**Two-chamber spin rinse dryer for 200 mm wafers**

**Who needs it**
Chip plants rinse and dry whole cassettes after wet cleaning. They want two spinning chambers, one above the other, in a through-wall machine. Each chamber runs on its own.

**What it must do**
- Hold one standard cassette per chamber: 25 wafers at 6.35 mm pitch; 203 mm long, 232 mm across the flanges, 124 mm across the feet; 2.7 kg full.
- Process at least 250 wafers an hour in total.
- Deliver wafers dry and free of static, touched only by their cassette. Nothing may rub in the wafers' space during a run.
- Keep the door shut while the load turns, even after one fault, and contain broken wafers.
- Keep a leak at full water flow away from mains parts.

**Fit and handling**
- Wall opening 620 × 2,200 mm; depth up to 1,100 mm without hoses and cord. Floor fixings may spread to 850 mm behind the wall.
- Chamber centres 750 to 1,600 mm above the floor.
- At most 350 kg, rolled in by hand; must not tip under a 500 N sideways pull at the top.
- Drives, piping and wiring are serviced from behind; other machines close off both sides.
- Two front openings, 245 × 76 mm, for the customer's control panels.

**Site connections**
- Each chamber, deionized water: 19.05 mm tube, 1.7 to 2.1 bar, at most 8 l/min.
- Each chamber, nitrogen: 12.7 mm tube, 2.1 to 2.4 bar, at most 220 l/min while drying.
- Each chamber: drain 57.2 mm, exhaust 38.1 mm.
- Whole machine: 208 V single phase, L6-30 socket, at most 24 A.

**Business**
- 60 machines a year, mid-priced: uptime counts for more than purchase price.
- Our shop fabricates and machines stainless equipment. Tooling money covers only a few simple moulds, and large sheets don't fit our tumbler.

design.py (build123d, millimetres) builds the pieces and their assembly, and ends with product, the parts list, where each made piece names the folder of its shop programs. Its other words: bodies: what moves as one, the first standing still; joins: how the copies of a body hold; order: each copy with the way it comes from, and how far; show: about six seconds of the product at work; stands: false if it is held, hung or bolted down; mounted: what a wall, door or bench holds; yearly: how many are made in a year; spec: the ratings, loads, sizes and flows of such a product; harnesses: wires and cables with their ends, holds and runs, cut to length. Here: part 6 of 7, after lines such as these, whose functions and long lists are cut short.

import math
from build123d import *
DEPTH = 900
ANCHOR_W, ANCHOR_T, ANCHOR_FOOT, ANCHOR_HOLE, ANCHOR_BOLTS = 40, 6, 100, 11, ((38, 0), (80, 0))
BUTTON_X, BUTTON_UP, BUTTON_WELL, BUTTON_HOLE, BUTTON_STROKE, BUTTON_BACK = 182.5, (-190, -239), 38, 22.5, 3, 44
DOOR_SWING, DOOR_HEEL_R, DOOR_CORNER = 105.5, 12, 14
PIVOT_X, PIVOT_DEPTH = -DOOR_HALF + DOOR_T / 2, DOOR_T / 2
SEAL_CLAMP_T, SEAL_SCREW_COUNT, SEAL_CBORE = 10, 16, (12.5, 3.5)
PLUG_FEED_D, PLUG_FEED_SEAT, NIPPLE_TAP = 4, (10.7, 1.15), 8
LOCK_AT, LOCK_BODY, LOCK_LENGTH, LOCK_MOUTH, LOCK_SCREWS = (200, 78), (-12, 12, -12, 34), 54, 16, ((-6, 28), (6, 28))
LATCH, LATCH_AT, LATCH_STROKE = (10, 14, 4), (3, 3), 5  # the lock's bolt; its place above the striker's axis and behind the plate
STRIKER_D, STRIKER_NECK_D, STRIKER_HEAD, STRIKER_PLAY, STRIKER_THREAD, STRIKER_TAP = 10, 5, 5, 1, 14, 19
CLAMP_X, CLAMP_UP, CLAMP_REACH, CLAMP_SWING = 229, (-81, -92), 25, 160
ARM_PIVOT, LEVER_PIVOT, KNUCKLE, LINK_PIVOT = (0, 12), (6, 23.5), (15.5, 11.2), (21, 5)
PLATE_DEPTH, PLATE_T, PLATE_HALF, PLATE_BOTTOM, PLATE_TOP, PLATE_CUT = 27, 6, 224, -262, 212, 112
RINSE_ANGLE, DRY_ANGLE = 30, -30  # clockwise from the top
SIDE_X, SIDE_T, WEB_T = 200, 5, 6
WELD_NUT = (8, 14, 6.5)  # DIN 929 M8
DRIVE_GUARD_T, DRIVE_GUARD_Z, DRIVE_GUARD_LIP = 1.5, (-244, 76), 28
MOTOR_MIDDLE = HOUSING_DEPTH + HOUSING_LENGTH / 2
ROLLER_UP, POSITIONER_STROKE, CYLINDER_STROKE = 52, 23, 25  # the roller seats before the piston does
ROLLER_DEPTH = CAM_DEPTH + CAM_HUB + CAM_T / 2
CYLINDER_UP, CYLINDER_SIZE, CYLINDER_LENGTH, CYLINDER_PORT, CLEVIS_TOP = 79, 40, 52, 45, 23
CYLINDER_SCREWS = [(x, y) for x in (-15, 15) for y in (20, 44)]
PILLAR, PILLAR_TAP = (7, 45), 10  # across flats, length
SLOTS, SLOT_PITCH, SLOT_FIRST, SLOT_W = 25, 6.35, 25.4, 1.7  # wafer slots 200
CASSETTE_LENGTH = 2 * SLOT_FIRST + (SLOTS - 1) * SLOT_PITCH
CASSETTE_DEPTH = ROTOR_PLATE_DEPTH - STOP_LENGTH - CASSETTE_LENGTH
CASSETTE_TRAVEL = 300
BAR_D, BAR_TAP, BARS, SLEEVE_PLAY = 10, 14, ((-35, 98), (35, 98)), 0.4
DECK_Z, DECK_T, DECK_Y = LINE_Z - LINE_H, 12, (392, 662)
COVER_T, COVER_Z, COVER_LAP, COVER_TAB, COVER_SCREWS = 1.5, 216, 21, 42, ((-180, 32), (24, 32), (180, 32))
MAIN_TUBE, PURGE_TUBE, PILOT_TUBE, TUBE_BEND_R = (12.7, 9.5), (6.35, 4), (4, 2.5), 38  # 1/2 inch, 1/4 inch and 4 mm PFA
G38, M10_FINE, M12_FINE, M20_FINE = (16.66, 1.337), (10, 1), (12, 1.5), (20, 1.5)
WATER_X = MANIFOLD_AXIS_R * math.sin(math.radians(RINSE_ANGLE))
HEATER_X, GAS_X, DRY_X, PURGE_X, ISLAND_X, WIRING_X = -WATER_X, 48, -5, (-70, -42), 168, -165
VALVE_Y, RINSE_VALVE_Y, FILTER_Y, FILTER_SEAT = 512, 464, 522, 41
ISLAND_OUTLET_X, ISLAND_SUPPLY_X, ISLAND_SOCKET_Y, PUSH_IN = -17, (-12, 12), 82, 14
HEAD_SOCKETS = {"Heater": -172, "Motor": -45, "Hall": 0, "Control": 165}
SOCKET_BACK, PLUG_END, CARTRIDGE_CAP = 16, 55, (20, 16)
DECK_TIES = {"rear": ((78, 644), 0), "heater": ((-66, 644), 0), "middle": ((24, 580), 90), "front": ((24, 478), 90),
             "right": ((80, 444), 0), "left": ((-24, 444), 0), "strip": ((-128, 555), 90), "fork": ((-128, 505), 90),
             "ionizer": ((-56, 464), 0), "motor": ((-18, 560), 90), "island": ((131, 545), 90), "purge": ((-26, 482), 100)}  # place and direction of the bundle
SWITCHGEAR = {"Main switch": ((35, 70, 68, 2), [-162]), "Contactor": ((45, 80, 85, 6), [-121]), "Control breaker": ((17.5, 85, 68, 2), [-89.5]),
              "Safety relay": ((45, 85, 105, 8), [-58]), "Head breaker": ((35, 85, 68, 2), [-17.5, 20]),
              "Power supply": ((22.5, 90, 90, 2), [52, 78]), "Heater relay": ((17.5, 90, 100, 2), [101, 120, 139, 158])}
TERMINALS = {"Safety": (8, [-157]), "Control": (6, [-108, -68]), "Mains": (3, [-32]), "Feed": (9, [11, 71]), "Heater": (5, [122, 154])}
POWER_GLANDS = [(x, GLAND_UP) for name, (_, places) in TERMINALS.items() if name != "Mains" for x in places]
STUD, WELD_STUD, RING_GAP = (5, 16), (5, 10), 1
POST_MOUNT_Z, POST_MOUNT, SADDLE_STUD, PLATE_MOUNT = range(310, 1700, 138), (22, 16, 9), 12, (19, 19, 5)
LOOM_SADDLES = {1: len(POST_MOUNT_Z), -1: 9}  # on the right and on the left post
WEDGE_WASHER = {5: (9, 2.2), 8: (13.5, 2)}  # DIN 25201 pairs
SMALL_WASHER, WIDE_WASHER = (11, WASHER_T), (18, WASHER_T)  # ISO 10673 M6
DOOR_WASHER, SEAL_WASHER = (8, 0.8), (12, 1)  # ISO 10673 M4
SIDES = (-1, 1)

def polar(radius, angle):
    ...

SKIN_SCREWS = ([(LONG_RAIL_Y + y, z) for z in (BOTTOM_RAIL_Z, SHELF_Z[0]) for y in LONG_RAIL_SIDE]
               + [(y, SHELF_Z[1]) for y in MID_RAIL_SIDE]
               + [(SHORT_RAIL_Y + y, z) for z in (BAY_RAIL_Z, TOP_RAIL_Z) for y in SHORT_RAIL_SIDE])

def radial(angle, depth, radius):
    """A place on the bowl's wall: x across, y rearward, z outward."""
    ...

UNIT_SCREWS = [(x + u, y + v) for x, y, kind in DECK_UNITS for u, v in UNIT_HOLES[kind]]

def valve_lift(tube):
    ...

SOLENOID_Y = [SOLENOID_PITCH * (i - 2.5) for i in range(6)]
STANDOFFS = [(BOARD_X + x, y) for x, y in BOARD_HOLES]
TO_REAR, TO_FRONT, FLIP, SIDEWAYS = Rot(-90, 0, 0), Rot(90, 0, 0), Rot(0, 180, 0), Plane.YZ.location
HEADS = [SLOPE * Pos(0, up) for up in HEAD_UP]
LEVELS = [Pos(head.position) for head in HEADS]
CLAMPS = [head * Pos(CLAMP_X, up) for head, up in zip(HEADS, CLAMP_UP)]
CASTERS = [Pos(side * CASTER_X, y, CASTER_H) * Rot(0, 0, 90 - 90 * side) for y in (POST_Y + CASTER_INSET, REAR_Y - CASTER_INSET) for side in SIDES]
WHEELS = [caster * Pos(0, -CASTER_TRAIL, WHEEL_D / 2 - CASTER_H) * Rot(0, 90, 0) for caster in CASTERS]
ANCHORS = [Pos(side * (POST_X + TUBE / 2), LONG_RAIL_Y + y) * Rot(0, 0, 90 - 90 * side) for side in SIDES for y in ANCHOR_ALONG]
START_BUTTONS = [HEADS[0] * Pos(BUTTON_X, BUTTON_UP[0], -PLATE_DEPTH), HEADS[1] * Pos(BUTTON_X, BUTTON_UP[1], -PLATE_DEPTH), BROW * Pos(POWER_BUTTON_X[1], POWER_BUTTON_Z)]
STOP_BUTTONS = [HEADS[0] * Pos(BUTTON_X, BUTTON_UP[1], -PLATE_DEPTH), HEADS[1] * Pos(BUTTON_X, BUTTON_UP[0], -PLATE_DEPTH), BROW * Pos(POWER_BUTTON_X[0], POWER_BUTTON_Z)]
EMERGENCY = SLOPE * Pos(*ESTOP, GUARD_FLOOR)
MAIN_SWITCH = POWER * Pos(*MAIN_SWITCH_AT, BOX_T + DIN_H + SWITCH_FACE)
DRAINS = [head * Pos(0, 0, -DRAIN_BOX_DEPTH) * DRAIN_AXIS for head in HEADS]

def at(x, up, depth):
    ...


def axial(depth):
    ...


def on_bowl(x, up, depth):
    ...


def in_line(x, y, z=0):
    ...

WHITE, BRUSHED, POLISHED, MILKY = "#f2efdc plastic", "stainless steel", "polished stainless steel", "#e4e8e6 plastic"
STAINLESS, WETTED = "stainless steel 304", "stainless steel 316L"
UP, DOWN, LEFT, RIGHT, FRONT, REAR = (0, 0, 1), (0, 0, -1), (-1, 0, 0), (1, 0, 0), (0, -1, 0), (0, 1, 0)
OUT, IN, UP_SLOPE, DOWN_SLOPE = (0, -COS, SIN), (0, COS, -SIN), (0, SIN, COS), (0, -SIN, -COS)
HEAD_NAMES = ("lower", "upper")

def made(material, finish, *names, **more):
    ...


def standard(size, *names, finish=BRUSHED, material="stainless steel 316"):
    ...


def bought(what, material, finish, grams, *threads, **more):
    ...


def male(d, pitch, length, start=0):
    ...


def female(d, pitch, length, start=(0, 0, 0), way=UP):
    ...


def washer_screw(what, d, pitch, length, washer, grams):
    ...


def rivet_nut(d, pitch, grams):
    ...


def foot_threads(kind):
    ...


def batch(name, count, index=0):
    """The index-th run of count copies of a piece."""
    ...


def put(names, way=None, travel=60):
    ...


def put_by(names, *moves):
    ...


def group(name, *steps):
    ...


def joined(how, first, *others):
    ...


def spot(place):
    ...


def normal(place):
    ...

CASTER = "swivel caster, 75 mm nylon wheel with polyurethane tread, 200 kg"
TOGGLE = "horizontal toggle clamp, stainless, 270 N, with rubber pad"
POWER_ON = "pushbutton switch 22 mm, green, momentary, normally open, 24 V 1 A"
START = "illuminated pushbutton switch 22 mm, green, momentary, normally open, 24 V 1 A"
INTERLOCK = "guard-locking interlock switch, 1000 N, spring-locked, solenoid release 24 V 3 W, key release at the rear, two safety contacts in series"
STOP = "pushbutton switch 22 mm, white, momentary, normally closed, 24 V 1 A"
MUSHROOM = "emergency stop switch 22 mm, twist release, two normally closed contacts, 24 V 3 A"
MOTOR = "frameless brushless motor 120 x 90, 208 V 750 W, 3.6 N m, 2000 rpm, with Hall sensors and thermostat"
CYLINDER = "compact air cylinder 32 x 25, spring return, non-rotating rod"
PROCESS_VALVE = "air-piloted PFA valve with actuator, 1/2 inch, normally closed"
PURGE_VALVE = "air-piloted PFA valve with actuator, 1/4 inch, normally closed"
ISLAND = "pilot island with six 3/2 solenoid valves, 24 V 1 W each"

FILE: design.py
ISOLATING = "rotary isolating switch, 2 poles, 250 V 32 A, with rail clip"
CONTACTS = {"Heater": "5 contacts, 400 V 16 A", "Motor": "4 contacts, screened, 400 V 16 A", "Hall": "9 contacts, screened, 60 V 3 A", "Control": "28 contacts, screened, 60 V 3 A"}
TERMINAL_EXTRAS = {"Mains": ", one for earth", "Heater": ", one for earth", "Feed": ", one for earth, twice four bridged"}
BIG_FITTING = bought("PFA compression fitting, 1/2 inch tube to G3/8", "PFA", MILKY, 14, male(*G38, 9))

PIECES = {
    **made(STAINLESS, BRUSHED, "Knee post", "Slope post", "Brow post", "Rear post", "Long rail", "Mid rail", "Short rail", "Cross tube", "Front brace", "Side brace", "Bay floor", "Drip sill",
           "Long left track", "Long right track", "Left track", "Right track", "Cleat", "Track lip", "Drip pan", "Gutter", "Gutter spout", "Caster plate", "Floor anchor", "Anchor sleeve", "Head side", "Runner", "Apron", "Saddle", "Front cradle", "Rear cradle",
           "Motor lug", "Isolator flange", "Positioner plate", "Shaft spacer", "Counterweight", "Cam", "Clevis", "Bulkhead", "Door handle", "Drive guard", "Cam cover"),
    **made(WETTED, POLISHED, "Front plate", "Bowl shell", "Bowl back", "Trough", "Trough cap", "Bowl lug", "Manifold pad", "Ionizer pad",
           "Seal collar", "Hub", "End washer", "Rotor plate", "Rotor ring", "Rotor hoop", "Rotor rail", "Foot rail", "Side rod", "Cassette stop", "Retaining bar",
           "Heater nose", "Heater barrel", "Heater core", "Heater head"),
    **made("PP", WHITE, "Base panel", "Lower panel", "Upper panel", "Control panel", "Side skin", "Roof", "Drip tray", "Tray spout",
           "Door", "Seal base", "Seal clamp", "Passage plug", "Drain box", "Drain pipe", "Exhaust stub", "Drain weir", "Drain hanger", "Deck"),
    **made("acetal (POM)", WHITE, "Lower hinge block", "Upper hinge block"),
    **made("PVDF", MILKY, "Door plug", "Rinse manifold", "Drying manifold", "Gas header"),
    **made("PFA", MILKY, "Bar sleeve", "Header tube", "Purge tube", "Water tube", "Gas tube", "Manifold tube", "Elbow tube"),
    **made("PC", "smoked dark grey clear", "Window"),
    **made("rubber EPDM", "black rubber", "Door seal"),  # 50 Shore A
    **made("PTFE slideway liner", "#4f7d78 plastic", "Glide strip"),
    **made("rubber FKM", "black rubber", "Manifold gasket", "Ionizer gasket", "Drain gasket", "Bowl seal"),
    **made("rubber CR", "black rubber", "Isolator"),  # 65 Shore A
    **made("aluminium 6061-T6", "black anodised aluminium", "Motor housing", "Motor bell"),
    **made("aluminium 5052-H32", "aluminium", "Floor plate", "Bay shelf", "Controller case", "Controller lid", "Power box", "Power box lid", "Deck cover"),
    **made("stainless steel 17-4PH", BRUSHED, "Shaft", "Feed pin"),  # from bar that comes aged to H1025
    **made("stainless steel 430", BRUSHED, "Speed disc"),
    **made("FR4", "green plastic", "Controller board"),
    **standard("ISO4762 M3x16", "Sensor screw"),
    **standard("ISO4762 M4x12", "Cylinder screw"),
    **standard("ISO4762 M4x16", "Bulkhead screw"),
    **standard("ISO4762 M4x20", "Deck screw", "Unit screw"),
    **standard("ISO4762 M4x35", "Manifold screw"),
    **standard("ISO4762 M4x60", "Lock screw"),
    **standard("ISO4762 M5x16", "Bell screw", "Collar screw", "Positioner screw", "Hanger screw"),
    **standard("ISO4762 M5x20", "Drain screw"),
    **standard("ISO4762 M5x25", "Hinge screw"),
    **standard("ISO4762 M6x12", "Saddle screw"),
    **standard("ISO4762 M6x16", "Stop screw"),
    **standard("ISO4762 M8x12", "Caster screw"),
    **standard("ISO7380 M3x6", "Board screw"),
    **standard("ISO7380 M4x6", "Rail screw", "Lid screw", "Guard screw", "Duct screw", "Earth screw", "Cover screw"),
    **standard("ISO7380 M4x8", "Cam cover screw", "Controller screw"),
    **standard("ISO7380 M4x12", "Clamp screw"),
    **standard("ISO7380 M4x16", "Handle screw"),
    **standard("ISO7380 M4x25", "Clamp post screw"),
    **standard("ISO7380 M5x8", "Power box screw", "Driver screw"),
    **standard("ISO7380 M6x20", "Floor screw", "Shelf screw"),
    **standard("ISO10642 M6x12", "Apron screw"),
    **standard("ISO4017 M8x45", "Anchor bolt"),
    **standard("ISO7089 M8", "Anchor washer"),
    **standard("INSERT M5x8", "Port insert", finish="brass", material="brass C360"),
    **standard("CLINCH M4", "Box nut", material="stainless steel 17-4PH"),
    **standard("CLINCH M5", "Hanger nut", material="stainless steel 17-4PH"),
    **standard("STUD M5x16", "Earth stud", material="stainless steel 17-4PH"),
    **standard("ISO4032 M5", "Earth nut"),
    **standard("ISO4032 M12", "Foot nut"),
    **standard("ISO2338 5x16", "Roller pin"),
    **standard("ISO2338 10x30", "Guide pin"),
    **standard("BEARING 6206", "Bearing inner", "Bearing outer", finish="steel", material="bearing steel 100Cr6"),
    **standard("BEARING 625", "Roller inner", "Cam roller", finish="steel", material="bearing steel 100Cr6"),
    **standard("ORING 224x3", "Window ring", finish="black rubber", material="rubber FKM"),
    **standard("ORING 7.5x1.5", "Feed ring", finish="black rubber", material="rubber FKM"),
    **standard("ORING 10x1.5", "Small port ring", finish="black rubber", material="rubber FKM"),
    **standard("ORING 17x1.5", "Fitting ring", finish="black rubber", material="rubber FKM"),
    **standard("ORING 20x1.5", "Large port ring", finish="black rubber", material="rubber FKM"),
    **standard("GLAND M12", "Motor gland", finish="grey plastic", material="PA6"),
    **standard("GLAND M16", "Gland", finish="grey plastic", material="PA6"),
    **standard("STANDOFF M3x10", "Standoff"),
    "Door striker": bought("coded striker pin M8 for the guard lock", "stainless steel 316", BRUSHED, 16, male(8, 1.25, -STRIKER_THREAD)),
    "Door rest": bought("screw-in rest pad 12 x 2, M5", "acetal (POM)", WHITE, 0.5, male(5, 0.8, PLATE_T)),
    "Hinge pin": bought("hardened dowel pin 10 x 80, ISO 8734", "stainless steel 420", BRUSHED, 49),
    **dict.fromkeys(("End screw", "Rotor bolt"), washer_screw("socket cap screw M8 x 20 with captive wedge-locking washers", 8, 1.25, 20, WEDGE_WASHER[8], 14)),
    **dict.fromkeys(("Locking bolt", "Motor bolt"), washer_screw("socket cap screw M8 x 25 with captive wedge-locking washers", 8, 1.25, 25, WEDGE_WASHER[8], 16)),
    "Bar screw": washer_screw("button head screw M5 x 16 with captive wedge-locking washers", 5, 0.8, 16, WEDGE_WASHER[5], 4),
    **dict.fromkeys(("Skin screw", "Roof screw", "Tray screw"), washer_screw("button head screw M6 x 20 with captive large washer", 6, 1, 20, WIDE_WASHER, 8)),
    "Panel screw": washer_screw("socket cap screw M6 x 20 with captive small washer", 6, 1, 20, SMALL_WASHER, 7),
    "Door screw": washer_screw("socket cap screw M4 x 45 with captive small washer", 4, 0.7, 45, DOOR_WASHER, 5),  # tightened to 0.3 N m
    "Seal screw": washer_screw("button head screw M4 x 30 with captive large washer", 4, 0.7, 30, SEAL_WASHER, 4),  # tightened to 0.5 N m
    "Caster fork": bought(CASTER, STAINLESS, BRUSHED, 480),
    "Caster wheel": bought(CASTER, "PA6", "#b5622a plastic", 200),
    "Levelling foot": bought("levelling foot M12 x 120, 50 mm pad", STAINLESS, BRUSHED, 280, male(12, 1.75, 110, 135)),
    **dict.fromkeys(("Anchor nut", "Locking nut"), bought("hexagon weld nut M8, DIN 929", STAINLESS, BRUSHED, 5, female(8, 1.25, WELD_NUT[2]))),
    "Skin rivet nut": rivet_nut(6, 1, 3.5),
    "Saddle rivet nut": rivet_nut(5, 0.8, 1.8),
    "Clamp rivet nut": rivet_nut(4, 0.7, 1.2),
    "Frame stud": bought("weld stud M5 x 10, ISO 13918", STAINLESS, BRUSHED, 1.5, male(5, 0.8, WELD_STUD[1] - RING_GAP, WELD_STUD[1])),
    "Floor bolt": bought("concrete anchor bolt M10, hexagon head", "stainless steel 316", BRUSHED, 15),
    "Label holder": bought("self-adhesive label holder 165 x 60", "PVC", "#b5b2a4 plastic", 22),
    "Card pocket": bought("self-adhesive card pocket 102 x 64", "PVC", "#faf8ea plastic", 10),
    "Panel hook": bought("self-adhesive hook 22 x 78", "ABS", "#faf8ea plastic", 10),
    "Tag hook": bought("self-adhesive tag peg, clear", "PC", "clear", 4),
    "Lower tag": bought("lockout tag 98 x 184", "PVC", "#dcd9c8 plastic", 12, prop=True),
    "Upper tag": bought("lockout tag in its pouch 98 x 184", "PVC", "#dcd9c8 plastic", 14, prop=True),
    "Start switch": bought(START, "PA6", "chrome", 30, male(22, 1.5, 22)),
    "Start button": bought(START, "PC", "#173a24 plastic", 4),
    "Power switch": bought(POWER_ON, "PA6", "chrome", 30, male(22, 1.5, 22)),
    "Power button": bought(POWER_ON, "PC", "#173a24 plastic", 4),
    "Stop switch": bought(STOP, "PA6", "chrome", 30, male(22, 1.5, 22)),
    "Stop button": bought(STOP, "PC", "white plastic", 4),
    "Emergency switch": bought(MUSHROOM, "PA6", "black plastic", 40, male(22, 1.5, 22)),
    "Emergency button": bought(MUSHROOM, "PC", "#b3141a plastic", 20),
    "Emergency guard": bought("guard ring for a 22 mm emergency stop", "PA6", "#f5b80f plastic", 22),
    "Ring nut": bought("ring nut M22 x 1.5", "PA6", "black plastic", 2, female(22, 1.5, 6)),
    "Thrust washer": bought("PTFE thrust washer 10 x 18 x 3", "PTFE", "white plastic", 1.1),
    "Top washer": bought("self-retaining washer 18 x 1 for a 10 mm pin", "PA6", "white plastic", 0.2),
    "Gas nipple": bought("push-in fitting M5 with captive gasket, 4 mm tube", "stainless steel 316", BRUSHED, 6, male(5, 0.8, 5)),
    "Purge nipple": bought("push-in fitting M5 with captive gasket, 1/4 inch tube, 0.8 mm orifice", "stainless steel 316", BRUSHED, 7, male(5, 0.8, 5)),
    "Door lock": bought(INTERLOCK, "PA6-GF30", "black plastic", 110),
    "Lock bolt": bought(INTERLOCK, STAINLESS, BRUSHED, 5),
    "Vibration switch": bought("vibration switch with M8 stud, adjustable, normally closed, 24 V 0.5 A", STAINLESS, BRUSHED, 110, male(8, 1.25, WEB_T)),
    "Clamp base": bought(TOGGLE, STAINLESS, BRUSHED, 18),
    "Clamp arm": bought(TOGGLE, STAINLESS, BRUSHED, 16),
    "Clamp pad": bought(TOGGLE, "rubber CR", "black rubber", 2),
    "Clamp lever": bought(TOGGLE, STAINLESS, BRUSHED, 9),
    "Clamp grip": bought(TOGGLE, "PVC", "#d0201a plastic", 3),
    "Clamp link": bought(TOGGLE, STAINLESS, BRUSHED, 5),
    "Rinse nozzle": bought("fan-jet nozzle M8, 1.1 mm, 0.85 l/min at 2 bar", "PVDF", MILKY, 3, male(8, 1.25, -8)),
    "Drying nozzle": bought("gas fan nozzle M8, 0.9 mm, 17 l/min at 2 bar", "PVDF", MILKY, 3, male(8, 1.25, -8)),
    "Check valve": bought("PFA check valve M10 x 1, 1/4 inch tube", "PFA", MILKY, 12, male(*M10_FINE, 8)),
    "Ionizer": bought("ionizer head with two gas-swept emitters, 5 kV 20 uA, 12 l/min at 2.4 bar", "PVDF", "grey plastic", 230),
    "Blanket heater": bought("self-adhesive silicone heater mat 200 x 235, 208 V 250 W, with thermostat and thermal fuse", "silicone", "#b5482a rubber", 130),
    "Resistivity probe": bought("resistivity sensor M20, cell constant 0.01, with 10 k thermistor and M12 socket", "titanium grade 2", BRUSHED, 110, male(20, 1.5, 12)),
    "Level switch": bought("optical level switch M10 x 1, 24 V, PNP, on while dry", "PFA", MILKY, 15, male(*M10_FINE, 10)),
    "Motor stator": bought(MOTOR, "electrical steel M270-35A", "steel", 3900),
    "Motor magnet": bought(MOTOR, "steel C45", "steel", 1400),
    "Preload washer": bought("wave spring washer for a 62 mm bearing, 4.5 free, 250 N", "spring steel", "steel", 5),
    "Roller spacer": bought("bearing spacer 5 x 8 x 2", STAINLESS, BRUSHED, 0.5),
    "Cover pillar": bought("hexagon spacer M4 x 45, male and female", STAINLESS, BRUSHED, 15, male(4, 0.7, WEB_T), female(4, 0.7, PILLAR_TAP, (0, 0, PILLAR[1]), DOWN)),
    "Shaft key": bought("parallel key DIN 6885 A 8 x 7 x 18", "stainless steel 316", BRUSHED, 7),
    "Cylinder body": bought(CYLINDER, "aluminium 6063-T6", "aluminium", 170, *[female(4, 0.7, 8, (x, CYLINDER_SIZE / 2, z), FRONT) for x, z in CYLINDER_SCREWS]),
    "Cylinder rod": bought(CYLINDER, STAINLESS, BRUSHED, 40, male(6, 1, 9, ROLLER_UP + CLEVIS_TOP - CYLINDER_UP)),
    "Speed sensor": bought("Hall gear-tooth sensor, 24 V, PNP", "PBT-GF30", "black plastic", 10),
    "Cassette": bought("process cassette for 25 wafers of 200 mm, static-dissipative", "PFA", "black plastic", 1400, prop=True),
    "Wafer": bought("silicon wafer 200 x 0.725", "silicon", "#4a5060 paint", 53, prop=True),
    "Water inlet": bought("PFA bulkhead union, 3/4 inch stub to 1/2 inch tube", "PFA", MILKY, 40, male(24, 1.5, 14)),
    "Gas inlet": bought("PFA bulkhead union, 1/2 inch stub to 1/2 inch tube", "PFA", MILKY, 36, male(24, 1.5, 14)),
    **{f"{name} socket": bought(f"circular jam-nut socket, {contacts}", "PA6-GF30 V0", "black plastic", 30, male(24, 1.5, SOCKET_BACK), male(28, 1.5, 16, 20)) for name, contacts in CONTACTS.items()},
    **{f"{name} plug": bought(f"circular plug with cable clamp, {contacts}", "PA6-GF30 V0", "black plastic", 35, female(28, 1.5, 12, (0, 0, 8))) for name, contacts in CONTACTS.items()},
    "Bulkhead nut": bought("bulkhead nut M24 x 1.5", "PVDF", MILKY, 4, female(24, 1.5, 6)),
    "Process valve": bought(PROCESS_VALVE, "PFA", MILKY, 220, *foot_threads("valve")),
    "Process valve stem": bought(PROCESS_VALVE, "PTFE", "white plastic", 22),
    "Purge valve": bought(PURGE_VALVE, "PFA", MILKY, 120, *foot_threads("valve")),
    "Purge valve stem": bought(PURGE_VALVE, "PTFE", "white plastic", 7),
    "Gas filter": bought("in-line nitrogen filter, 0.003 um, 200 l/min", "PP", "white plastic", 90),
    "Header plug": bought("blanking plug G3/8", "PVDF", MILKY, 8, male(*G38, 9)),
    "Pressure switch": bought("pressure switch M10 x 1, 0.3 to 2 bar, 250 V 4 A", "PBT-GF30", "black plastic", 70, male(*M10_FINE, 8)),
    "Seal regulator": bought("preset in-line gas regulator M10 x 1, 1.4 bar, plastic body", "acetal (POM)", "black plastic", 45, male(*M10_FINE, 8)),
    "Seal switch": bought("pressure switch on a banjo fitting M5 with captive gasket, 4 mm tube, closes at 1.1 bar, 24 V 0.5 A", "PBT-GF30", "black plastic", 20, male(5, 0.8, 5)),
    "Manifold fitting": BIG_FITTING,
    "Header fitting": BIG_FITTING,
    "Heater fitting": BIG_FITTING,
    "Purge fitting": bought("PFA compression fitting, 1/4 inch tube to M10 x 1", "PFA", MILKY, 9, male(*M10_FINE, 9)),
    "Heater cartridge": bought("screw-in cartridge heater 12.7 x 145, 208 V 500 W, with Pt1000 sensor and thermal fuse", WETTED, BRUSHED, 150, male(20, 1.5, 10)),
    "Heater lagging": bought("self-adhesive silicone sponge half shell 25 x 4 x 115", "silicone", "#b5482a rubber", 7),
    "Heater thermostat": bought("overtemperature thermostat M4, 110 C, 250 V 10 A", "bakelite", "black plastic", 8, male(4, 0.7, 5)),
    "Island base": bought(ISLAND, "aluminium 6063-T6", "aluminium", 400, *foot_threads("island"), female(5, 0.8, NIPPLE_TAP, (ISLAND_OUTLET_X, SOLENOID_Y[0], 0), DOWN)),
    "Solenoid": bought(ISLAND, "PBT-GF30", "black plastic", 55),
    "Ionizer supply": bought("ionizer high-voltage module, 24 V 3 W", "ABS V0", "black plastic", 220, *foot_threads("box")),
    "Terminal strip": bought("covered terminal strip, 8 ways, three pairs bridged, 300 V 15 A", "PA6 V0", "grey plastic", 140, *foot_threads("box")),
    **dict.fromkeys(("Lower duct", "Upper duct"), bought("slotted wiring duct 25 x 60 x 340, with cover", "PVC", "light grey plastic", 90)),
    "Hose grommet": bought("grommet for a 12 mm hole in 12 mm plate, bore 4", "rubber EPDM", "black rubber", 2),
    "Bay grommet": bought("grommet for a 12 mm hole in 1.5 mm sheet, bore 8", "rubber EPDM", "black rubber", 1),
    "Post mount": bought("cable tie saddle with M5 stud", "PA6", "black plastic", 3, male(5, 0.8, SADDLE_STUD)),
    "Plate mount": bought("self-adhesive cable tie mount 19 x 19", "ABS", "white plastic", 1.5),
    "Light pipe": bought("press-in light pipe 3 x 48", "PC", "clear", 0.4),
    "DIN rail": bought("top-hat rail 35 x 7.5 x 390", "steel DC01", "zinc steel", 130),
    "Head breaker": bought("circuit breaker, 2 poles, 250 V 13 A, 30 mA residual-current trip, with rail clip", "PA6 V0", "light grey plastic", 230),
    "Control breaker": bought("circuit breaker, 2 poles, 250 V 2 A, with rail clip", "PA6 V0", "light grey plastic", 130),
    "Contactor": bought("contactor 32 A, coil 208 V, mirror contact, double clamps, with rail clip", "PA6 V0", "dark grey plastic", 380),
    "Safety relay": bought("emergency-stop safety relay, supply 208 V, 24 V loops, with rail clip", "PA6 V0", "yellow plastic", 370),
    "Power supply": bought("power supply 208 V to 24 V 30 W, with rail clip", "PC V0", "blue plastic", 150),
    "Heater relay": bought("solid-state relay 250 V 20 A, input 24 V, with heat sink and rail clip", "PA6 V0", "black plastic", 200),
    **{f"{name} terminals": bought(f"{ways} feed-through terminals {6 if name == 'Mains' else 4} mm2{TERMINAL_EXTRAS.get(name, '')}, with rail clip", "PA6 V0", "grey plastic", 10 * ways)
       for name, (ways, _) in TERMINALS.items()},
    "Main switch": bought(ISOLATING, "PA6 V0", "yellow plastic", 170),
    "Main switch knob": bought(ISOLATING, "PA6 V0", "red plastic", 15),
    "Mains plug": bought("mains plug NEMA L6-30P, 250 V 30 A, with cord grip", "PA6 V0", "black plastic", 140),
    "Mains gland": bought("cable gland, M25 x 1.5", "PA6", "grey plastic", 20, male(25, 1.5, 8)),
    "Mains gland nut": bought("gland locknut M25 x 1.5", "PA6", "grey plastic", 3, female(25, 1.5, 5)),
    "Gland nut": bought("gland locknut M16 x 1.5", "PA6", "grey plastic", 2, female(16, 1.5, 5)),
    "Motor driver": bought("brushless servo amplifier 208 V 750 W, with standstill relay contact 24 V 1 A and braking resistor; it brakes to rest when its safe-stop input or its supply drops", "aluminium 6063-T6", "dark grey paint", 1500),
}
# The units that each size of O-ring seals, with their number in one head
SEALED = {"Fitting ring": {"Manifold fitting": 2, "Header fitting": 2, "Heater fitting": 2, "Header plug": 1},
          "Small port ring": {"Purge fitting": 4, "Pressure switch": 2, "Seal regulator": 1, "Check valve": 1, "Level switch": 1},
          "Large port ring": {"Heater cartridge": 1, "Resistivity probe": 1}}
RING_OF = {unit: f"{ring}-{i}" for ring, units in SEALED.items()
           for i, unit in enumerate((copy for name, count in units.items() for copy in batch(name, 2 * count)), 1)}
CROSS_TUBES, TRACKS = batch("Cross tube", 12), ["Long left track-1", "Long right track-1", "Left track-1", "Right track-1"]


def screw_in(units, way, travel=60):
    """Each unit goes into its port over its O-ring."""
    units = [units] if isinstance(units, str) else units
    return [put([RING_OF[unit] for unit in units], way), put(units, way, travel)]


def frame_side(s):
    """The welds and the welding order of the left (0) or right (1) side of the frame."""
    knee, slope, brow, rear, mid = (f"{name}-{s + 1}" for name in ("Knee post", "Slope post", "Brow post", "Rear post", "Mid rail"))
    long, short = batch("Long rail", 4)[s::2], batch("Short rail", 4)[s::2]
    cross, plates = CROSS_TUBES, batch("Caster plate", 4)[s::2]
    tracks, nuts, braces = TRACKS[s::2], batch("Anchor nut", 2, s), batch("Side brace", 4)[s::2]
    welds = (joined("weld", knee, slope, *long, cross[0], "Front brace-1") + joined("weld", brow, slope, *short, cross[2], cross[10])
             + joined("weld", rear, *long, mid, *short, *braces, cross[1], *cross[3::3], cross[11]) + joined("weld", mid, braces[0]) + joined("weld", short[0], braces[1], "Bay floor-1")
             + joined("weld", long[1], *cross[4:6]) + joined("weld", mid, slope, *cross[7:9]) + joined("weld", long[0], *plates, *nuts)
             + joined("weld", cross[0], plates[0]) + joined("weld", cross[1], plates[1])
             + joined("weld", tracks[0], *cross[4:7], f"Cleat-{s + 1}", f"Track lip-{s + 1}", f"Locking nut-{s + 1}")
             + joined("weld", tracks[1], *cross[7:10], f"Cleat-{s + 3}", f"Track lip-{s + 3}", f"Locking nut-{s + 3}"))
    return welds, group(f"frame side {s + 1}", put(rear), put([*long, mid, *short], FRONT), put(braces, (LEFT, RIGHT)[s]), put(brow, FRONT), put(slope, FRONT), put(knee, FRONT), put(nuts, (RIGHT, LEFT)[s]))


def skin_nuts(s):
    """The rivet nuts for panels, side skin, roof, shelf, floor and tray on the left (0) or right (1) side."""
    bottom, lower, mid, bay, top = (f"{name} rail-{s + n}" for name, n in (("Long", 1), ("Long", 3), ("Mid", 1), ("Short", 1), ("Short", 3)))
    front, side, level_faces = SKIN_NUTS[s:14:2], SKIN_NUTS[14 + s * len(SKIN_SCREWS):], SKIN_NUTS[14 + 2 * len(SKIN_SCREWS) + 2 * s:]
    return ([(front[:2], f"Knee post-{s + 1}", FRONT), (front[2:6], f"Slope post-{s + 1}", OUT), (front[6:], f"Brow post-{s + 1}", FRONT)]
            + [(side[3 * i:3 * i + 3], rail, (LEFT, RIGHT)[s]) for i, rail in enumerate((bottom, lower, mid, bay, top))]
            + [(level_faces[4 * i:4 * i + 2], rail, DOWN if rail == lower else UP) for i, rail in enumerate((top, bay, bottom, lower))])


def pushbutton(name, kind, number, place):
    cap, switch = f"{kind} button-{number}", f"{kind} switch-{number}"
    return {"bodies": {name: [cap]},
            "joints": [{"name": name, "type": "slide", "on": "frame", "moves": name, "at": spot(place), "axis": normal(place * FLIP), "range": [0, BUTTON_STROKE], "holds_by": [switch, cap]}],
            "stops": [{"joint": name, "at": end, "between": [cap, switch]} for end in (0, BUTTON_STROKE)]}

def head_motion(h):
    """Bodies, joints, stops and drives of one head."""
    head, clamp = HEADS[h], CLAMPS[h]
    door, lock, rotor, cassette, positioner, roller, arm, lever, link = (f"{HEAD_NAMES[h]} {part}" for part in ("door", "lock", "rotor", "cassette", "positioner", "roller", "clamp arm", "clamp", "clamp link"))

    def own(*names, each=1):
        return [copy for name in names for copy in batch(name, each, h)]

    def joint(name, kind, on, place, axis, **more):
        return {"name": name, "type": kind, "on": on, "moves": name, "at": spot(place), "axis": list(axis), **more}

    def pivot(point):
        return clamp * Pos(point[0], 0, point[1])

    motion = {
        "bodies": {
            door: own("Door", "Window", "Window ring", "Door plug", "Door seal", "Seal base", "Seal clamp", "Passage plug", "Door striker", "Door handle", "Tag hook")
            + own("Handle screw", "Card pocket", each=2) + own("Door screw", each=8) + own("Seal screw", each=SEAL_SCREW_COUNT) + own("Feed ring", each=3)[:2] + [("Lower tag-1", "Upper tag-1")[h]],
            rotor: own("Shaft", "Motor magnet", "Hub", "Shaft spacer", "Speed disc", "Counterweight", "Cam", "Rotor plate", "Rotor ring", "Rotor hoop")
            + own("Bearing inner", "Shaft key", "End washer", "End screw", "Cassette stop", "Retaining bar", "Bar sleeve", each=2)
            + own("Guide pin", "Rotor rail", "Foot rail", "Side rod", each=2) + own("Bar screw", "Rotor bolt", each=4),
            cassette: own("Cassette") + own("Wafer", each=SLOTS),
            positioner: own("Cylinder rod", "Clevis", "Roller pin", "Roller inner") + own("Roller spacer", each=2), roller: own("Cam roller"),
            arm: own("Clamp arm", "Clamp pad"), lever: own("Clamp lever", "Clamp grip"), link: own("Clamp link"), lock: own("Lock bolt")},
        "joints": [
            joint(rotor, "hinge", "frame", head * axial(MOTOR_MIDDLE), IN),
            # The clamp holds the door shut and its weight on the tilted hinge holds it wide open; only between does it need a hand
            joint(door, "hinge", "frame", head * at(PIVOT_X, 0, PIVOT_DEPTH), DOWN_SLOPE, range=[0, DOOR_SWING], after={lever: CLAMP_SWING, lock: LATCH_STROKE}, holds_by="hand"),
            # The tilt keeps the cassette on its stops; a hand has it only on its way out
            joint(cassette, "slide", rotor, head * axial(CASSETTE_DEPTH), OUT, range=[0, CASSETTE_TRAVEL], after={lever: CLAMP_SWING, lock: LATCH_STROKE, door: DOOR_SWING}, comes_out=True, holds_by="hand"),
            joint(lock, "slide", "frame", head * at(*LOCK_AT, PLATE_DEPTH + PLATE_T + LATCH_AT[1] + LATCH[2] / 2), UP_SLOPE, range=[0, LATCH_STROKE]),
            joint(positioner, "slide", "frame", head * at(0, CYLINDER_UP, ROLLER_DEPTH), DOWN_SLOPE, range=[0, POSITIONER_STROKE]),
            joint(roller, "hinge", positioner, head * at(0, ROLLER_UP, ROLLER_DEPTH), IN),
            joint(arm, "hinge", "frame", pivot(ARM_PIVOT), UP_SLOPE),
            joint(lever, "hinge", arm, pivot(LEVER_PIVOT), DOWN_SLOPE, range=[0, CLAMP_SWING], holds_by=own("Clamp lever", "Clamp link")),
            joint(link, "hinge", "frame", pivot(LINK_PIVOT), UP_SLOPE)],
        "bends": [own("Clamp pad", "Door")],
        "loops": [{"between": [lever, link], "at": spot(pivot(KNUCKLE)), "axis": list(UP_SLOPE)}],
        "stops": [
            {"joint": door, "at": DOOR_SWING, "between": own("Door") + [("Lower panel-1", "Upper panel-1")[h]]},
            {"joint": door, "at": 0, "between": own("Door", "Door rest")},
            {"joint": cassette, "at": 0, "between": own("Cassette") + own("Cassette stop", each=2)[:1]},
            *[{"joint": lock, "at": end, "between": own("Lock bolt", "Door lock")} for end in (0, LATCH_STROKE)],
            {"joint": positioner, "at": 0, "between": own("Cylinder rod", "Cylinder body")},
            {"joint": positioner, "at": POSITIONER_STROKE, "between": own("Cam roller", "Cam")},
            {"joint": lever, "at": 0, "between": own("Clamp lever", "Clamp link")}],
        "drives": [
            {"joint": rotor, "by": own("Motor stator", "Motor magnet"), "rated": 3.6, "peak": 9, "speed": 2000 * 6, "brake": False},
            {"joint": positioner, "by": own("Cylinder body", "Cylinder rod"), "rated": 140, "peak": 165, "speed": 100, "brake": False},
            {"joint": lock, "by": own("Door lock", "Lock bolt"), "rated": 3, "peak": 3, "speed": 100, "brake": False}],
        "tools": [{"on": own("Rotor plate")[0], "at": spot(head * axial(CASSETTE_DEPTH + CASSETTE_LENGTH / 2)), "payload_kg": 2.7}]}
    for name, kind, i, x, y, tube, force in (("rinse", "Process", 0, WATER_X, RINSE_VALVE_Y, MAIN_TUBE, 110), ("dry", "Process", 1, DRY_X, VALVE_Y, MAIN_TUBE, 110),
                                             ("low purge", "Purge", 0, PURGE_X[0], VALVE_Y, PURGE_TUBE, 30), ("manifold purge", "Purge", 1, PURGE_X[1], VALVE_Y, PURGE_TUBE, 30)):
        valve, pair = f"{HEAD_NAMES[h]} {name} valve", own(f"{kind} valve", f"{kind} valve stem", each=2)[i::2]
        motion["bodies"][valve] = pair[1:]
        motion["joints"].append(joint(valve, "slide", "frame", LEVELS[h] * in_line(x, y), UP, range=[0, valve_lift(tube)]))
        motion["stops"] += [{"joint": valve, "at": end, "between": pair} for end in (0, valve_lift(tube))]
        motion["drives"].append({"joint": valve, "by": pair, "rated": force, "peak": force, "speed": 50, "brake": False})
    return motion


def head_build(h):
    """The joins of one head, and the steps that build it on the bench."""
    def one(name):
        return f"{name}-{h + 1}"

    def own(name, count):
        return batch(name, count, h)

    def aside(name, *steps):
        return group(f"{HEAD_NAMES[h]} {name}", *steps)

    def built(name):
        return f"@{HEAD_NAMES[h]} {name}"

    sides, runners, lugs, pads = own("Head side", 2), own("Runner", 2), own("Motor lug", 4), own("Manifold pad", 2)
    webs = [one(name) for name in ("Apron", "Saddle", "Front cradle", "Rear cradle")]
    bells, inner, outer, rubbers, ears, keys = (own(name, 2) for name in ("Motor bell", "Bearing inner", "Bearing outer", "Isolator", "Isolator flange", "Shaft key"))
    rails, bars, sleeves = own("Rotor rail", 2) + own("Foot rail", 2) + own("Side rod", 2), own("Retaining bar", 2), own("Bar sleeve", 2)
    valves, stems, purges, feeds, links = (own(name, 2) for name in ("Process valve", "Process valve stem", "Purge valve", "Manifold tube", "Header tube"))
    studs, earth_nuts, cores, lagging = (own(name, 2) for name in ("Earth stud", "Earth nut", "Heater core", "Heater lagging"))
    glides, switches, purge_fittings = own("Glide strip", 2), own("Pressure switch", 2), own("Purge fitting", 4)
    manifolds, exhaust, feed_rings = [one("Rinse manifold"), one("Drying manifold")], own("Exhaust stub", 2), own("Feed ring", 3)
    spokes, downstream = [normal(HEADS[h] * radial(angle, 0, 0)) for angle in (RINSE_ANGLE, DRY_ANGLE)], normal(DRAINS[h] * FLIP)

    # Under "press": the stator is shrunk in at 130 C, the isolators are stretched on, the port insert is heat-set, and studs, nuts and standoffs clinch
    joins = (joined("weld", one("Bowl shell"), one("Front plate"), one("Bowl back"), one("Trough"), one("Trough cap"), one("Ionizer pad"), *pads, *own("Bowl lug", 2))
             + joined("weld", one("Trough"), one("Trough cap"), one("Bowl back")) + joined("glue", one("Bowl shell"), *own("Blanket heater", 2))
             + joined("weld", one("Drain pipe"), one("Drain box"), one("Drain weir"), exhaust[0]) + joined("weld", *exhaust) + joined("weld", one("Door"), one("Passage plug"))
             + joined("weld", one("Rotor plate"), *rails, *own("Cassette stop", 2)) + joined("weld", one("Rotor ring"), *rails) + joined("weld", one("Rotor hoop"), *rails)
             + joined("press", one("Motor housing"), one("Motor stator")) + joined("press", one("Shaft"), one("Motor magnet"), *inner, *keys)
             + joined("press", one("Clevis"), one("Roller pin")) + joined("press", one("Hub"), *own("Guide pin", 2))
             + joined("press", one("Lower hinge block"), one("Hinge pin")) + joined("press", one("Upper hinge block"), one("Feed pin"), one("Port insert")) + joined("press", one("Feed pin"), one("Top washer"))
             + joined("glue", one("Door"), *own("Card pocket", 2)) + joined("glue", one("Window"), one("Tag hook"))
             + joined("linked", one("Tag hook"), ("Lower tag-1", "Upper tag-1")[h]) + joined("rests", one("Cassette"), *own("Wafer", SLOTS))
             + joined("weld", one("Heater barrel"), one("Heater nose"), one("Heater head"), cores[1]) + joined("weld", *cores) + joined("glue", one("Heater barrel"), *lagging)
             + joined("press", one("Controller case"), *own("Standoff", len(STANDOFFS)), *own("Box nut", 4)) + joined("press", one("Controller lid"), *own("Light pipe", 2))
             + joined("glue", one("Front plate"), *own("Plate mount", 2))
             + joined("press", sides[0], studs[0]) + joined("press", one("Bulkhead"), studs[1]) + joined("press", one("Drive guard"), *own("Hanger nut", 2)))
    for i in (0, 1):
        joins += (joined("weld", sides[i], runners[i], *webs) + joined("weld", webs[2 + i], *lugs[2 * i:2 * i + 2])
                  + joined("overmould", ears[i], rubbers[i]) + joined("press", bells[i], rubbers[i]) + joined("glue", runners[i], glides[i]))

    steps = [
        *[aside(f"side {i + 1}", put(sides[i]), put(runners[i], DOWN)) for i in (0, 1)],
        *[aside(f"cradle {i + 1}", put(webs[2 + i]), put(lugs[2 * i:2 * i + 2], IN)) for i in (0, 1)],
        *[aside(f"manifold {i + 1}", put(manifolds[i]), put(own(nozzle, 8), -Vector(spokes[i])), *screw_in(own("Manifold fitting", 2)[i], IN))
          for i, nozzle in enumerate(("Rinse nozzle", "Drying nozzle"))],
        aside("bowl", put(one("Bowl shell")), put(pads[0], spokes[0]), put(pads[1], spokes[1]), put(one("Ionizer pad"), UP_SLOPE),
              put(one("Trough"), DOWN_SLOPE), put(one("Trough cap"), DOWN_SLOPE), put(own("Bowl lug", 2), DOWN_SLOPE, 150),
              put(one("Bowl back"), IN), put(one("Front plate"), OUT),
              *[put(part, spokes[i]) for i in (0, 1) for part in (own("Manifold gasket", 2)[i], built(f"manifold {i + 1}"), own("Manifold screw", 20)[8 * i:8 * i + 8])],
              *screw_in(one("Check valve"), spokes[0]), put(one("Ionizer gasket"), UP_SLOPE), put(one("Ionizer"), UP_SLOPE), put(own("Manifold screw", 20)[16:], UP_SLOPE),
              put(own("Blanket heater", 2)[0], RIGHT, 100), put(own("Blanket heater", 2)[1], LEFT, 100), {"put": [one("Bowl seal")], "in_place": "opened"}, put(one("Door rest"), OUT),
              put(own("Plate mount", 2), IN, 350), put([one("Start switch"), one("Start button")], OUT), put([one("Stop switch"), one("Stop button")], OUT),
              put([f"Ring nut-{h + 1}", f"Ring nut-{h + 4}"], IN, 350)),
        *[aside(f"isolator {i + 1}", put(ears[i]), {"put": [rubbers[i]], "in_place": "poured"}) for i in (0, 1)],  # vulcanised onto the flange in its mould
        aside("shaft", put(one("Shaft")), put(one("Motor magnet"), OUT, 180)),
        aside("positioner", put([one("Cylinder body"), one("Cylinder rod")]), put(one("Clevis"), DOWN_SLOPE),
              put([one("Roller inner"), one("Cam roller")], DOWN_SLOPE), put(own("Roller spacer", 2), DOWN_SLOPE), put(one("Roller pin"), IN)),
        aside("motor", put(one("Motor housing")), put(one("Motor stator"), IN, 130), put(one("Motor gland"), UP_SLOPE), put(built("shaft"), IN, 220),
              *[put(part, way, 100) for i, way in enumerate((OUT, IN)) for part in (bells[i], own("Bell screw", 8)[4 * i:4 * i + 4], [inner[i], outer[i]], built(f"isolator {i + 1}"))],
              put(one("Seal collar"), OUT), put(own("Collar screw", 4), OUT), put(one("Purge nipple"), UP_SLOPE),
              put(one("Preload washer"), IN), put(one("Positioner plate"), IN), put(own("Positioner screw", 4), IN),
              put(one("Shaft spacer"), IN), put(keys[1], UP_SLOPE, 140), put(one("Speed disc"), IN), put(one("Counterweight"), IN), put(one("Cam"), IN),
              put(own("End washer", 2)[1], IN), put(own("End screw", 2)[1], IN), put(one("Speed sensor"), DOWN_SLOPE, 100), put(own("Sensor screw", 2), IN),
              put(built("positioner"), IN), put(own("Cylinder screw", 4), OUT, 14), put(own("Cover pillar", 2), IN)),
        *[aside(f"bar {i + 1}", put(bars[i]), put(sleeves[i], OUT, 230)) for i in (0, 1)],
        aside("rotor", put(one("Rotor plate")), put(own("Cassette stop", 2), OUT), put(rails, OUT), put(one("Rotor hoop"), OUT, 120), put(one("Rotor ring"), OUT),
              *[put_by(built(f"bar {i + 1}"), (on_bowl(-x, -up, 0), 0.5), (OUT, 250)) for i, (x, up) in enumerate(BARS)],
              put(own("Bar screw", 4)[:2], OUT), put(own("Bar screw", 4)[2:], IN)),
        aside("core", put(cores[0]), put(cores[1], REAR)),
        aside("heater", put(one("Heater barrel")), put(one("Heater nose"), FRONT), put(built("core"), REAR, 150),
              put(one("Heater head"), REAR), put(lagging[0], RIGHT), put(lagging[1], LEFT), *screw_in(one("Heater cartridge"), REAR, 180), put(one("Heater thermostat"), UP),
              *screw_in(switches[0], UP), *screw_in(own("Heater fitting", 2)[0], FRONT), *screw_in(own("Heater fitting", 2)[1], RIGHT), put(one("Elbow tube"), RIGHT)),
        aside("header", put(one("Gas header")), *screw_in(one("Header plug"), RIGHT), *screw_in(own("Header fitting", 2) + purge_fittings[:2], REAR),
              *screw_in([switches[1], one("Seal regulator"), *purge_fittings[2:]], UP), put(links + own("Purge tube", 2), REAR)),
        aside("bulkhead", put(one("Bulkhead")), put([studs[1], one("Water inlet"), one("Gas inlet"), *[one(f"{name} socket") for name in HEAD_SOCKETS]], REAR),
              put(own("Bulkhead nut", 6), FRONT), put([one("Water tube"), one("Gas tube")], FRONT)),
        aside("deck", put(one("Deck")), put(one("Hose grommet"), UP), put(built("heater"), UP), put([valves[1], stems[1]], FRONT, 200), put([valves[0], stems[0]], UP, 100),
              *[put([purges[i], own("Purge valve stem", 2)[i]], UP, 100) for i in (0, 1)], put([one("Island base"), *own("Solenoid", 6)], UP, 100), put(one("Seal switch"), UP),
              put([one("Gas filter"), one("Ionizer supply"), one("Terminal strip")], UP, 100), put(built("header"), FRONT, 100), put(built("bulkhead"), REAR, 200),
              put(own("Bulkhead screw", 4), REAR), put(own("Unit screw", len(UNIT_SCREWS)), DOWN), put(feeds, FRONT)),
        aside("seal", put(one("Seal base")), {"put": [one("Door seal")], "in_place": "opened"}, put(feed_rings[1], OUT)),
        aside("plug", put(one("Door plug")), put(built("seal"), OUT), put(one("Seal clamp"), OUT), put(own("Seal screw", SEAL_SCREW_COUNT), OUT), put(feed_rings[0], OUT),
              put(one("Window ring"), OUT), put(one("Window"), OUT)),
        aside("lower hinge", put(one("Lower hinge block")), put(one("Hinge pin"), UP_SLOPE), put(one("Thrust washer"), UP_SLOPE)),
        aside("upper hinge", put(one("Upper hinge block")), put(one("Port insert"), IN), put(one("Feed pin"), DOWN_SLOPE), put(one("Top washer"), DOWN_SLOPE),
              put(feed_rings[2], DOWN_SLOPE), put(one("Gas nipple"), IN)),
        aside("door", put(one("Door")), put(one("Passage plug"), LEFT), put(one("Door striker"), IN), put(built("plug"), IN), put(own("Door screw", 8), OUT),
              put(one("Door handle"), RIGHT), put(own("Handle screw", 2), RIGHT), put(built("lower hinge"), DOWN_SLOPE, 100), put(built("upper hinge"), UP_SLOPE, 100)),
        aside("hub", put(one("Hub")), put(own("Guide pin", 2), OUT)),
        aside("cassette", put(one("Cassette")), put(own("Wafer", SLOTS), UP_SLOPE, 220)),
        aside("drain box", put(one("Drain box")), put(one("Drain gasket"), OUT)),
        aside("exhaust", put(exhaust[0]), put(exhaust[1], downstream)),
        aside("drain", put(one("Drain pipe")), put(one("Drain weir"), -Vector(downstream)), put(built("exhaust"), normal(DRAINS[h] * TO_REAR))),
        aside("guard", put(one("Drive guard")), put(own("Hanger nut", 2), FRONT)),
        aside("head", put(built("side 1")), put(webs[:2], RIGHT), put(built("cradle 1"), RIGHT), put(built("cradle 2"), RIGHT), put(built("side 2"), RIGHT),
              put(glides, DOWN), put(one("Vibration switch"), IN, 20), put(studs[0], LEFT), put(built("bowl"), UP_SLOPE, 500), put(own("Apron screw", 4), OUT), put(own("Saddle screw", 2), OUT),
              put_by(built("drain box"), (IN, 30), (DOWN_SLOPE, 200)), put(own("Drain screw", 4), IN),
              *screw_in(one("Resistivity probe"), RIGHT), *screw_in(one("Level switch"), RIGHT), put(built("drain"), downstream, 400),
              put_by(built("motor"), (IN, 25), (UP_SLOPE, 400)), put(own("Motor bolt", 4), IN),
              put_by(keys[0], (UP_SLOPE, 6), (OUT, 350)), put(built("hub"), OUT, 350), put(own("End washer", 2)[0], OUT, 350), put(own("End screw", 2)[0], OUT, 350),
              put(built("rotor"), OUT, 350), put(own("Rotor bolt", 4), OUT, 350),
              put_by(built("deck"), (IN, 20), (REAR, 400)), put(own("Deck screw", 6)[:3], LEFT), put(own("Deck screw", 6)[3:], RIGHT),
              put(built("cassette"), OUT, 350), put(built("door"), OUT, 100), put(own("Hinge screw", 4), OUT),
              put_by([one("Door lock"), one("Lock bolt")], (UP_SLOPE, 2.5), (IN, 20), (RIGHT, 100)), put(own("Lock screw", 2), IN, 70),
              put(earth_nuts[0], RIGHT, 20), put(earth_nuts[1], FRONT, 20), put(one("Earth screw"), UP), put(one("Cam cover"), IN, 100), put(own("Cam cover screw", 2), IN, 100),
              put_by(built("guard"), (REAR, DRIVE_GUARD_LIP), (RIGHT, 450)), put(own("Guard screw", 4)[:2], LEFT), put(own("Guard screw", 4)[2:], RIGHT),
              put(one("Drain hanger"), DOWN, 120), put(own("Hanger screw", 2), REAR),
              put(one("Deck cover"), REAR, 300), put(own("Cover screw", len(COVER_SCREWS)), REAR)),
        aside("lid", put(one("Controller lid")), put(own("Light pipe", 2), UP)),
        aside("controller", put(one("Controller case")), put(own("Standoff", len(STANDOFFS)), DOWN), put(own("Box nut", 4)[:2], RIGHT, 20), put(own("Box nut", 4)[2:], LEFT, 20),
              put_by(one("Controller board"), (RIGHT, 12), (UP, 80)), put(own("Board screw", len(STANDOFFS)), UP, 80))]
    return joins, steps


MOTIONS = [head_motion(0), head_motion(1), pushbutton("emergency stop", "Emergency", 1, EMERGENCY),
           *[pushbutton(name, "Start", i + 1, START_BUTTONS[i]) for i, name in enumerate(("lower start", "upper start"))], pushbutton("power on", "Power", 1, START_BUTTONS[2]),
           *[pushbutton(name, "Stop", i + 1, STOP_BUTTONS[i]) for i, name in enumerate(("lower stop", "upper stop", "power off"))],
           *[{"bodies": {f"wheel {i}": [f"Caster wheel-{i}"]},
              "joints": [{"name": f"wheel {i}", "type": "hinge", "on": "frame", "moves": f"wheel {i}", "at": spot(wheel), "axis": RIGHT}]} for i, wheel in enumerate(WHEELS, 1)],
           {"bodies": {"main switch": ["Main switch knob-1"]},
            "joints": [{"name": "main switch", "type": "hinge", "on": "frame", "moves": "main switch", "at": spot(MAIN_SWITCH), "axis": FRONT, "range": [0, 90],
                        "holds_by": ["Main switch-1", "Main switch knob-1"]}]}]
BUILDS = [head_build(0), head_build(1)]
FRAME_SIDES = [frame_side(0), frame_side(1)]
FLOOR_BOLTS = batch("Floor bolt", len(ANCHORS) * len(ANCHOR_BOLTS))
BOX_NUTS = batch("Box nut", 20)[8:]
SKIN_NUTS = batch("Skin rivet nut", 60)
# Rivet nuts, the tube that they are set in, and its face
RIVETED = [(batch("Saddle rivet nut", LOOM_SADDLES[1]), "Rear post-2", REAR), (batch("Saddle rivet nut", sum(LOOM_SADDLES.values()))[LOOM_SADDLES[1]:], "Rear post-1", REAR),
           (batch("Clamp rivet nut", 4), "Slope post-2", OUT), *skin_nuts(0), *skin_nuts(1)]
DUCTS = ["Lower duct-1", "Upper duct-1"]
RAIL_UNITS = [[copy for name, (_, places) in TERMINALS.items() for copy in batch(f"{name} terminals", len(places))],
              [copy for name, (_, places) in SWITCHGEAR.items() for copy in batch(name, len(places))]]

ORDER = [
    *[steps for _, steps in FRAME_SIDES],
    *[group(f"track {i}", put(track), put(f"Locking nut-{i}", DOWN), put(f"Track lip-{i}", UP)) for i, track in enumerate(TRACKS, 1)],
    put("@frame side 1"), put([*CROSS_TUBES, "Front brace-1"], RIGHT), put("Bay floor-1", RIGHT), put("@frame side 2", RIGHT), put(batch("Caster plate", 4), DOWN),
    *[put_by(f"@track {i}", (UP, 10), (REAR, DEPTH)) for i in range(1, 5)], put(batch("Cleat", 4), FRONT, 200), put("Frame stud-1", FRONT),
    put_by("Drip pan-1", (UP, 10), (REAR, DEPTH)), put("Drip sill-1", UP), put("Gutter-1", REAR), put("Gutter spout-1", DOWN),
    *[put(nuts, face) for nuts, _, face in RIVETED],
    *[put([f"Caster fork-{i}", f"Caster wheel-{i}"], DOWN) for i in range(1, 5)],
    *[put_by(batch("Caster screw", 2, 2 * i + pair), (DOWN, 13), (Plane(caster).x_dir, side * 40), (DOWN, 120)) for i, caster in enumerate(CASTERS) for pair, side in enumerate(SIDES)],
    *[step for i in range(1, 5) for step in (group(f"foot {i}", put(f"Levelling foot-{i}"), put(f"Foot nut-{2 * i - 1}", UP)), put(f"@foot {i}", DOWN, 150), put(f"Foot nut-{2 * i}", UP))],
    put("Floor plate-1", RIGHT, 560), put(batch("Floor screw", 4), UP),
    group("tray", put("Drip tray-1"), put("Tray spout-1", DOWN)),
    put("@tray", RIGHT, 560), put(batch("Tray screw", 4), DOWN),
    put("Motor driver-1", FRONT, 350), put_by("Motor driver-2", (UP, 175), (FRONT, 350)), put(batch("Driver screw", 4), UP),
    group("rail 1", put("DIN rail-1"), *[put(unit, RIGHT, 400) for unit in RAIL_UNITS[0][::-1]]),
    group("rail 2", put("DIN rail-2"), *[put(unit, RIGHT, 400) for unit in RAIL_UNITS[1][:0:-1]], put(["Main switch-1", "Main switch knob-1"], RIGHT)),
    group("power box", put("Power box-1"), put(BOX_NUTS[:2], LEFT, 20), put(BOX_NUTS[2:4], RIGHT, 20), put(BOX_NUTS[4:], FRONT),
          put(batch("Gland", len(POWER_GLANDS)) + ["Earth stud-5"], FRONT), put("Earth stud-6", RIGHT), put(batch("Gland nut", len(POWER_GLANDS)), REAR, 150),
          put("@rail 1", REAR, 150), put("@rail 2", REAR, 150), put(batch("Rail screw", 4), REAR, 150), put(DUCTS, REAR, 150), put(batch("Duct screw", 4), REAR, 150),
          put("Earth nut-5", REAR, 150)),
    put("@power box", REAR, 200), put(batch("Power box screw", 4), UP, 20), put("Mains gland-1", DOWN), put("Mains gland nut-1", UP, 12), put("Mains plug-1", REAR, 100),
    put("Earth nut-6", LEFT), put("Earth nut-7", FRONT), put(batch("Post mount", sum(LOOM_SADDLES.values())), REAR), put("Plate mount-5", LEFT),
    put("Bay grommet-1", UP), put("Bay shelf-1", RIGHT, 560), put(batch("Shelf screw", 4), UP),
    *[step for h, name in enumerate(HEAD_NAMES) for step in (
        *BUILDS[h][1], put(f"@{name} head", REAR, 1000), put(batch("Locking bolt", 2, h) + batch("Stop screw", 2, h), UP),
        put(f"@{name} controller", UP, 250), put(batch("Controller screw", 2, h), UP, 250), put(f"@{name} lid", UP, 250),
        put(batch("Lid screw", 2, 2 * h), LEFT), put(batch("Lid screw", 2, 2 * h + 1), RIGHT))],
    group("upper panel", put("Upper panel-1"), put("Emergency guard-1", OUT), put(["Emergency switch-1", "Emergency button-1"], OUT, 100), put("Ring nut-7", IN)),
    group("control panel", put("Control panel-1"), put(["Power switch-1", "Power button-1"], FRONT), put(["Stop switch-3", "Stop button-3"], FRONT), put(["Ring nut-3", "Ring nut-6"], REAR)),
    put("Base panel-1", FRONT), put("Lower panel-1", OUT, 200), put("@upper panel", OUT, 300), put("@control panel", FRONT, 300),
    put(batch("Panel screw", 4) + batch("Panel screw", 2, 6), FRONT), put(batch("Panel screw", 12)[4:], OUT),
    put([copy for name in HEAD_SOCKETS for copy in batch(f"{name} plug", 2)], REAR),
    put("Power box lid-1", REAR, 120), put(batch("Lid screw", 2, 4), RIGHT), put(batch("Lid screw", 2, 5), LEFT),
    *[put(part, way) for i, way in enumerate((LEFT, RIGHT)) for part in (f"Side skin-{i + 1}", batch("Skin screw", len(SKIN_SCREWS), i))],
    put("Roof-1", UP), put(batch("Roof screw", 4), UP),
    *[put([f"Clamp {part}-{i}" for part in ("base", "arm", "pad", "lever", "grip", "link")], OUT) for i in (1, 2)], put(batch("Clamp screw", 4) + batch("Clamp post screw", 4), OUT),
    put(["Label holder-1", *batch("Panel hook", 2), *batch("Card pocket", 4), *batch("Tag hook", 2)], OUT), put("Label holder-2", FRONT),
    *[put_by(tag, (UP_SLOPE, 7), (OUT, 60)) for tag in ("Lower tag-1", "Upper tag-1")],
    *[put(batch(name, 2, i), way) for i, way in enumerate((LEFT, RIGHT)) for name in ("Anchor sleeve", "Floor anchor", "Anchor washer", "Anchor bolt")], put(FLOOR_BOLTS, UP),
]

# Wiring and pilot hoses

MAINS_AMPS, HEAD_AMPS, MOTOR_AMPS, HEATER_AMPS = 20, 9.7, 4.5, 2.4
HEAD_WIRED = ("Lock screw-2", "Lock screw-4")  # a head is wired on the bench, once its door and lock are on
EARTH = "green-yellow"
CORE_COLOURS = ["white", "brown", "green", "yellow", "grey", "pink", "blue", "red", "black", "violet"]  # DIN 47100
HEATER_LINES = ["GAS_L", "L2/gas", "BOWL_L", "L2/bowl", "PE"]
MOTOR_LINES, FEED_LINES = ["U", "V", "W", "PE"], ["L1", "PE", "L2"]
HALL_LINES = ["HALL_5V", "HALL_0V", "HALL_A", "HALL_B", "HALL_C", "THERMOSTAT_A", "THERMOSTAT_B"]
SAFETY_LINES = ["S11", "S12", "S21", "S22", "ON_A", "ON_B", "OFF_A", "OFF_B"]


def net_of(line):
    return line.split("/")[0]


def wire_end(copy, by, point, out, lines=(), row=RIGHT, **more):
    """An end of a harness, with the lines on its pins; two that share a pin stand in one string."""
    return {"on": copy, "by": by, "at": point, "out": out, "row": row, "lines": lines, **more}


def clamp_row(copy, point, out, lines, row, pitch):
    """Ferrules in a row of screw clamps, of which some may stay empty."""
    pins = {str(i + 1): Vector(point) + Vector(row) * pitch * (i - (len(lines) - 1) / 2) for i, line in enumerate(lines) if line}
    return wire_end(copy, "ferrule", point, out, lines, row, pins=pins)


def tie(copy, point, along):
    return {"tie": copy, "at": point, "along": along}


def cable(kind, d, start, end, lines=(), amps=0, colours=CORE_COLOURS):
    cores = [[net_of(line), str(pin), str(pin), EARTH if line == "PE" else colours[(pin - 1) % len(colours)], 0 if line == "PE" else amps]
             for pin, line in enumerate(lines, 1)]
    return {"kind": kind, "d": d, "from": start, "to": end, **({"cores": cores} if cores else {})}


def harness(name, after, frame, ends, holds, runs, wire=None, cables=()):
    """Places a harness that is given in a frame; each line that stands on two pins becomes a wire, sized by wire(line)."""
    def point(value):
        return spot(frame * Pos(value))

    def way(value):
        return list(Vector(point(value)) - frame.position)

    def placed(node):
        moved = {"at": point, "out": way, "row": way, "along": way, "pins": lambda places: {pin: point(place) for pin, place in places.items()}}
        return {key: moved[key](value) if key in moved else value for key, value in node.items() if key != "lines"}

    def led(run):
        return {**run, "via": led(run["via"])} if isinstance(run, dict) else [point(step) if isinstance(step, tuple) else step for step in run]

    pins = {}
    for key, node in ends.items():
        for pin, lines in enumerate(node.get("lines", ()), 1):
            for line in lines.split():
                pins.setdefault(line, []).append(f"{key}.{pin}")
    return {"name": name, "after": after, "ends": {key: placed(node) for key, node in ends.items()}, "holds": {key: placed(node) for key, node in holds.items()},
            "runs": [led(run) for run in runs], "wires": [[net_of(line), *pair, *wire(line)] for line, pair in pins.items()], "cables": list(cables)}


def deck_tie(h, name, lift):
    """A tie on top of the deck, or under it if the lift is negative."""
    (x, y), direction = DECK_TIES[name]
    return tie(f"Deck-{h + 1}", (x, y, DECK_Z + lift - DECK_T * (lift < 0)), (*polar(1, direction), 0))
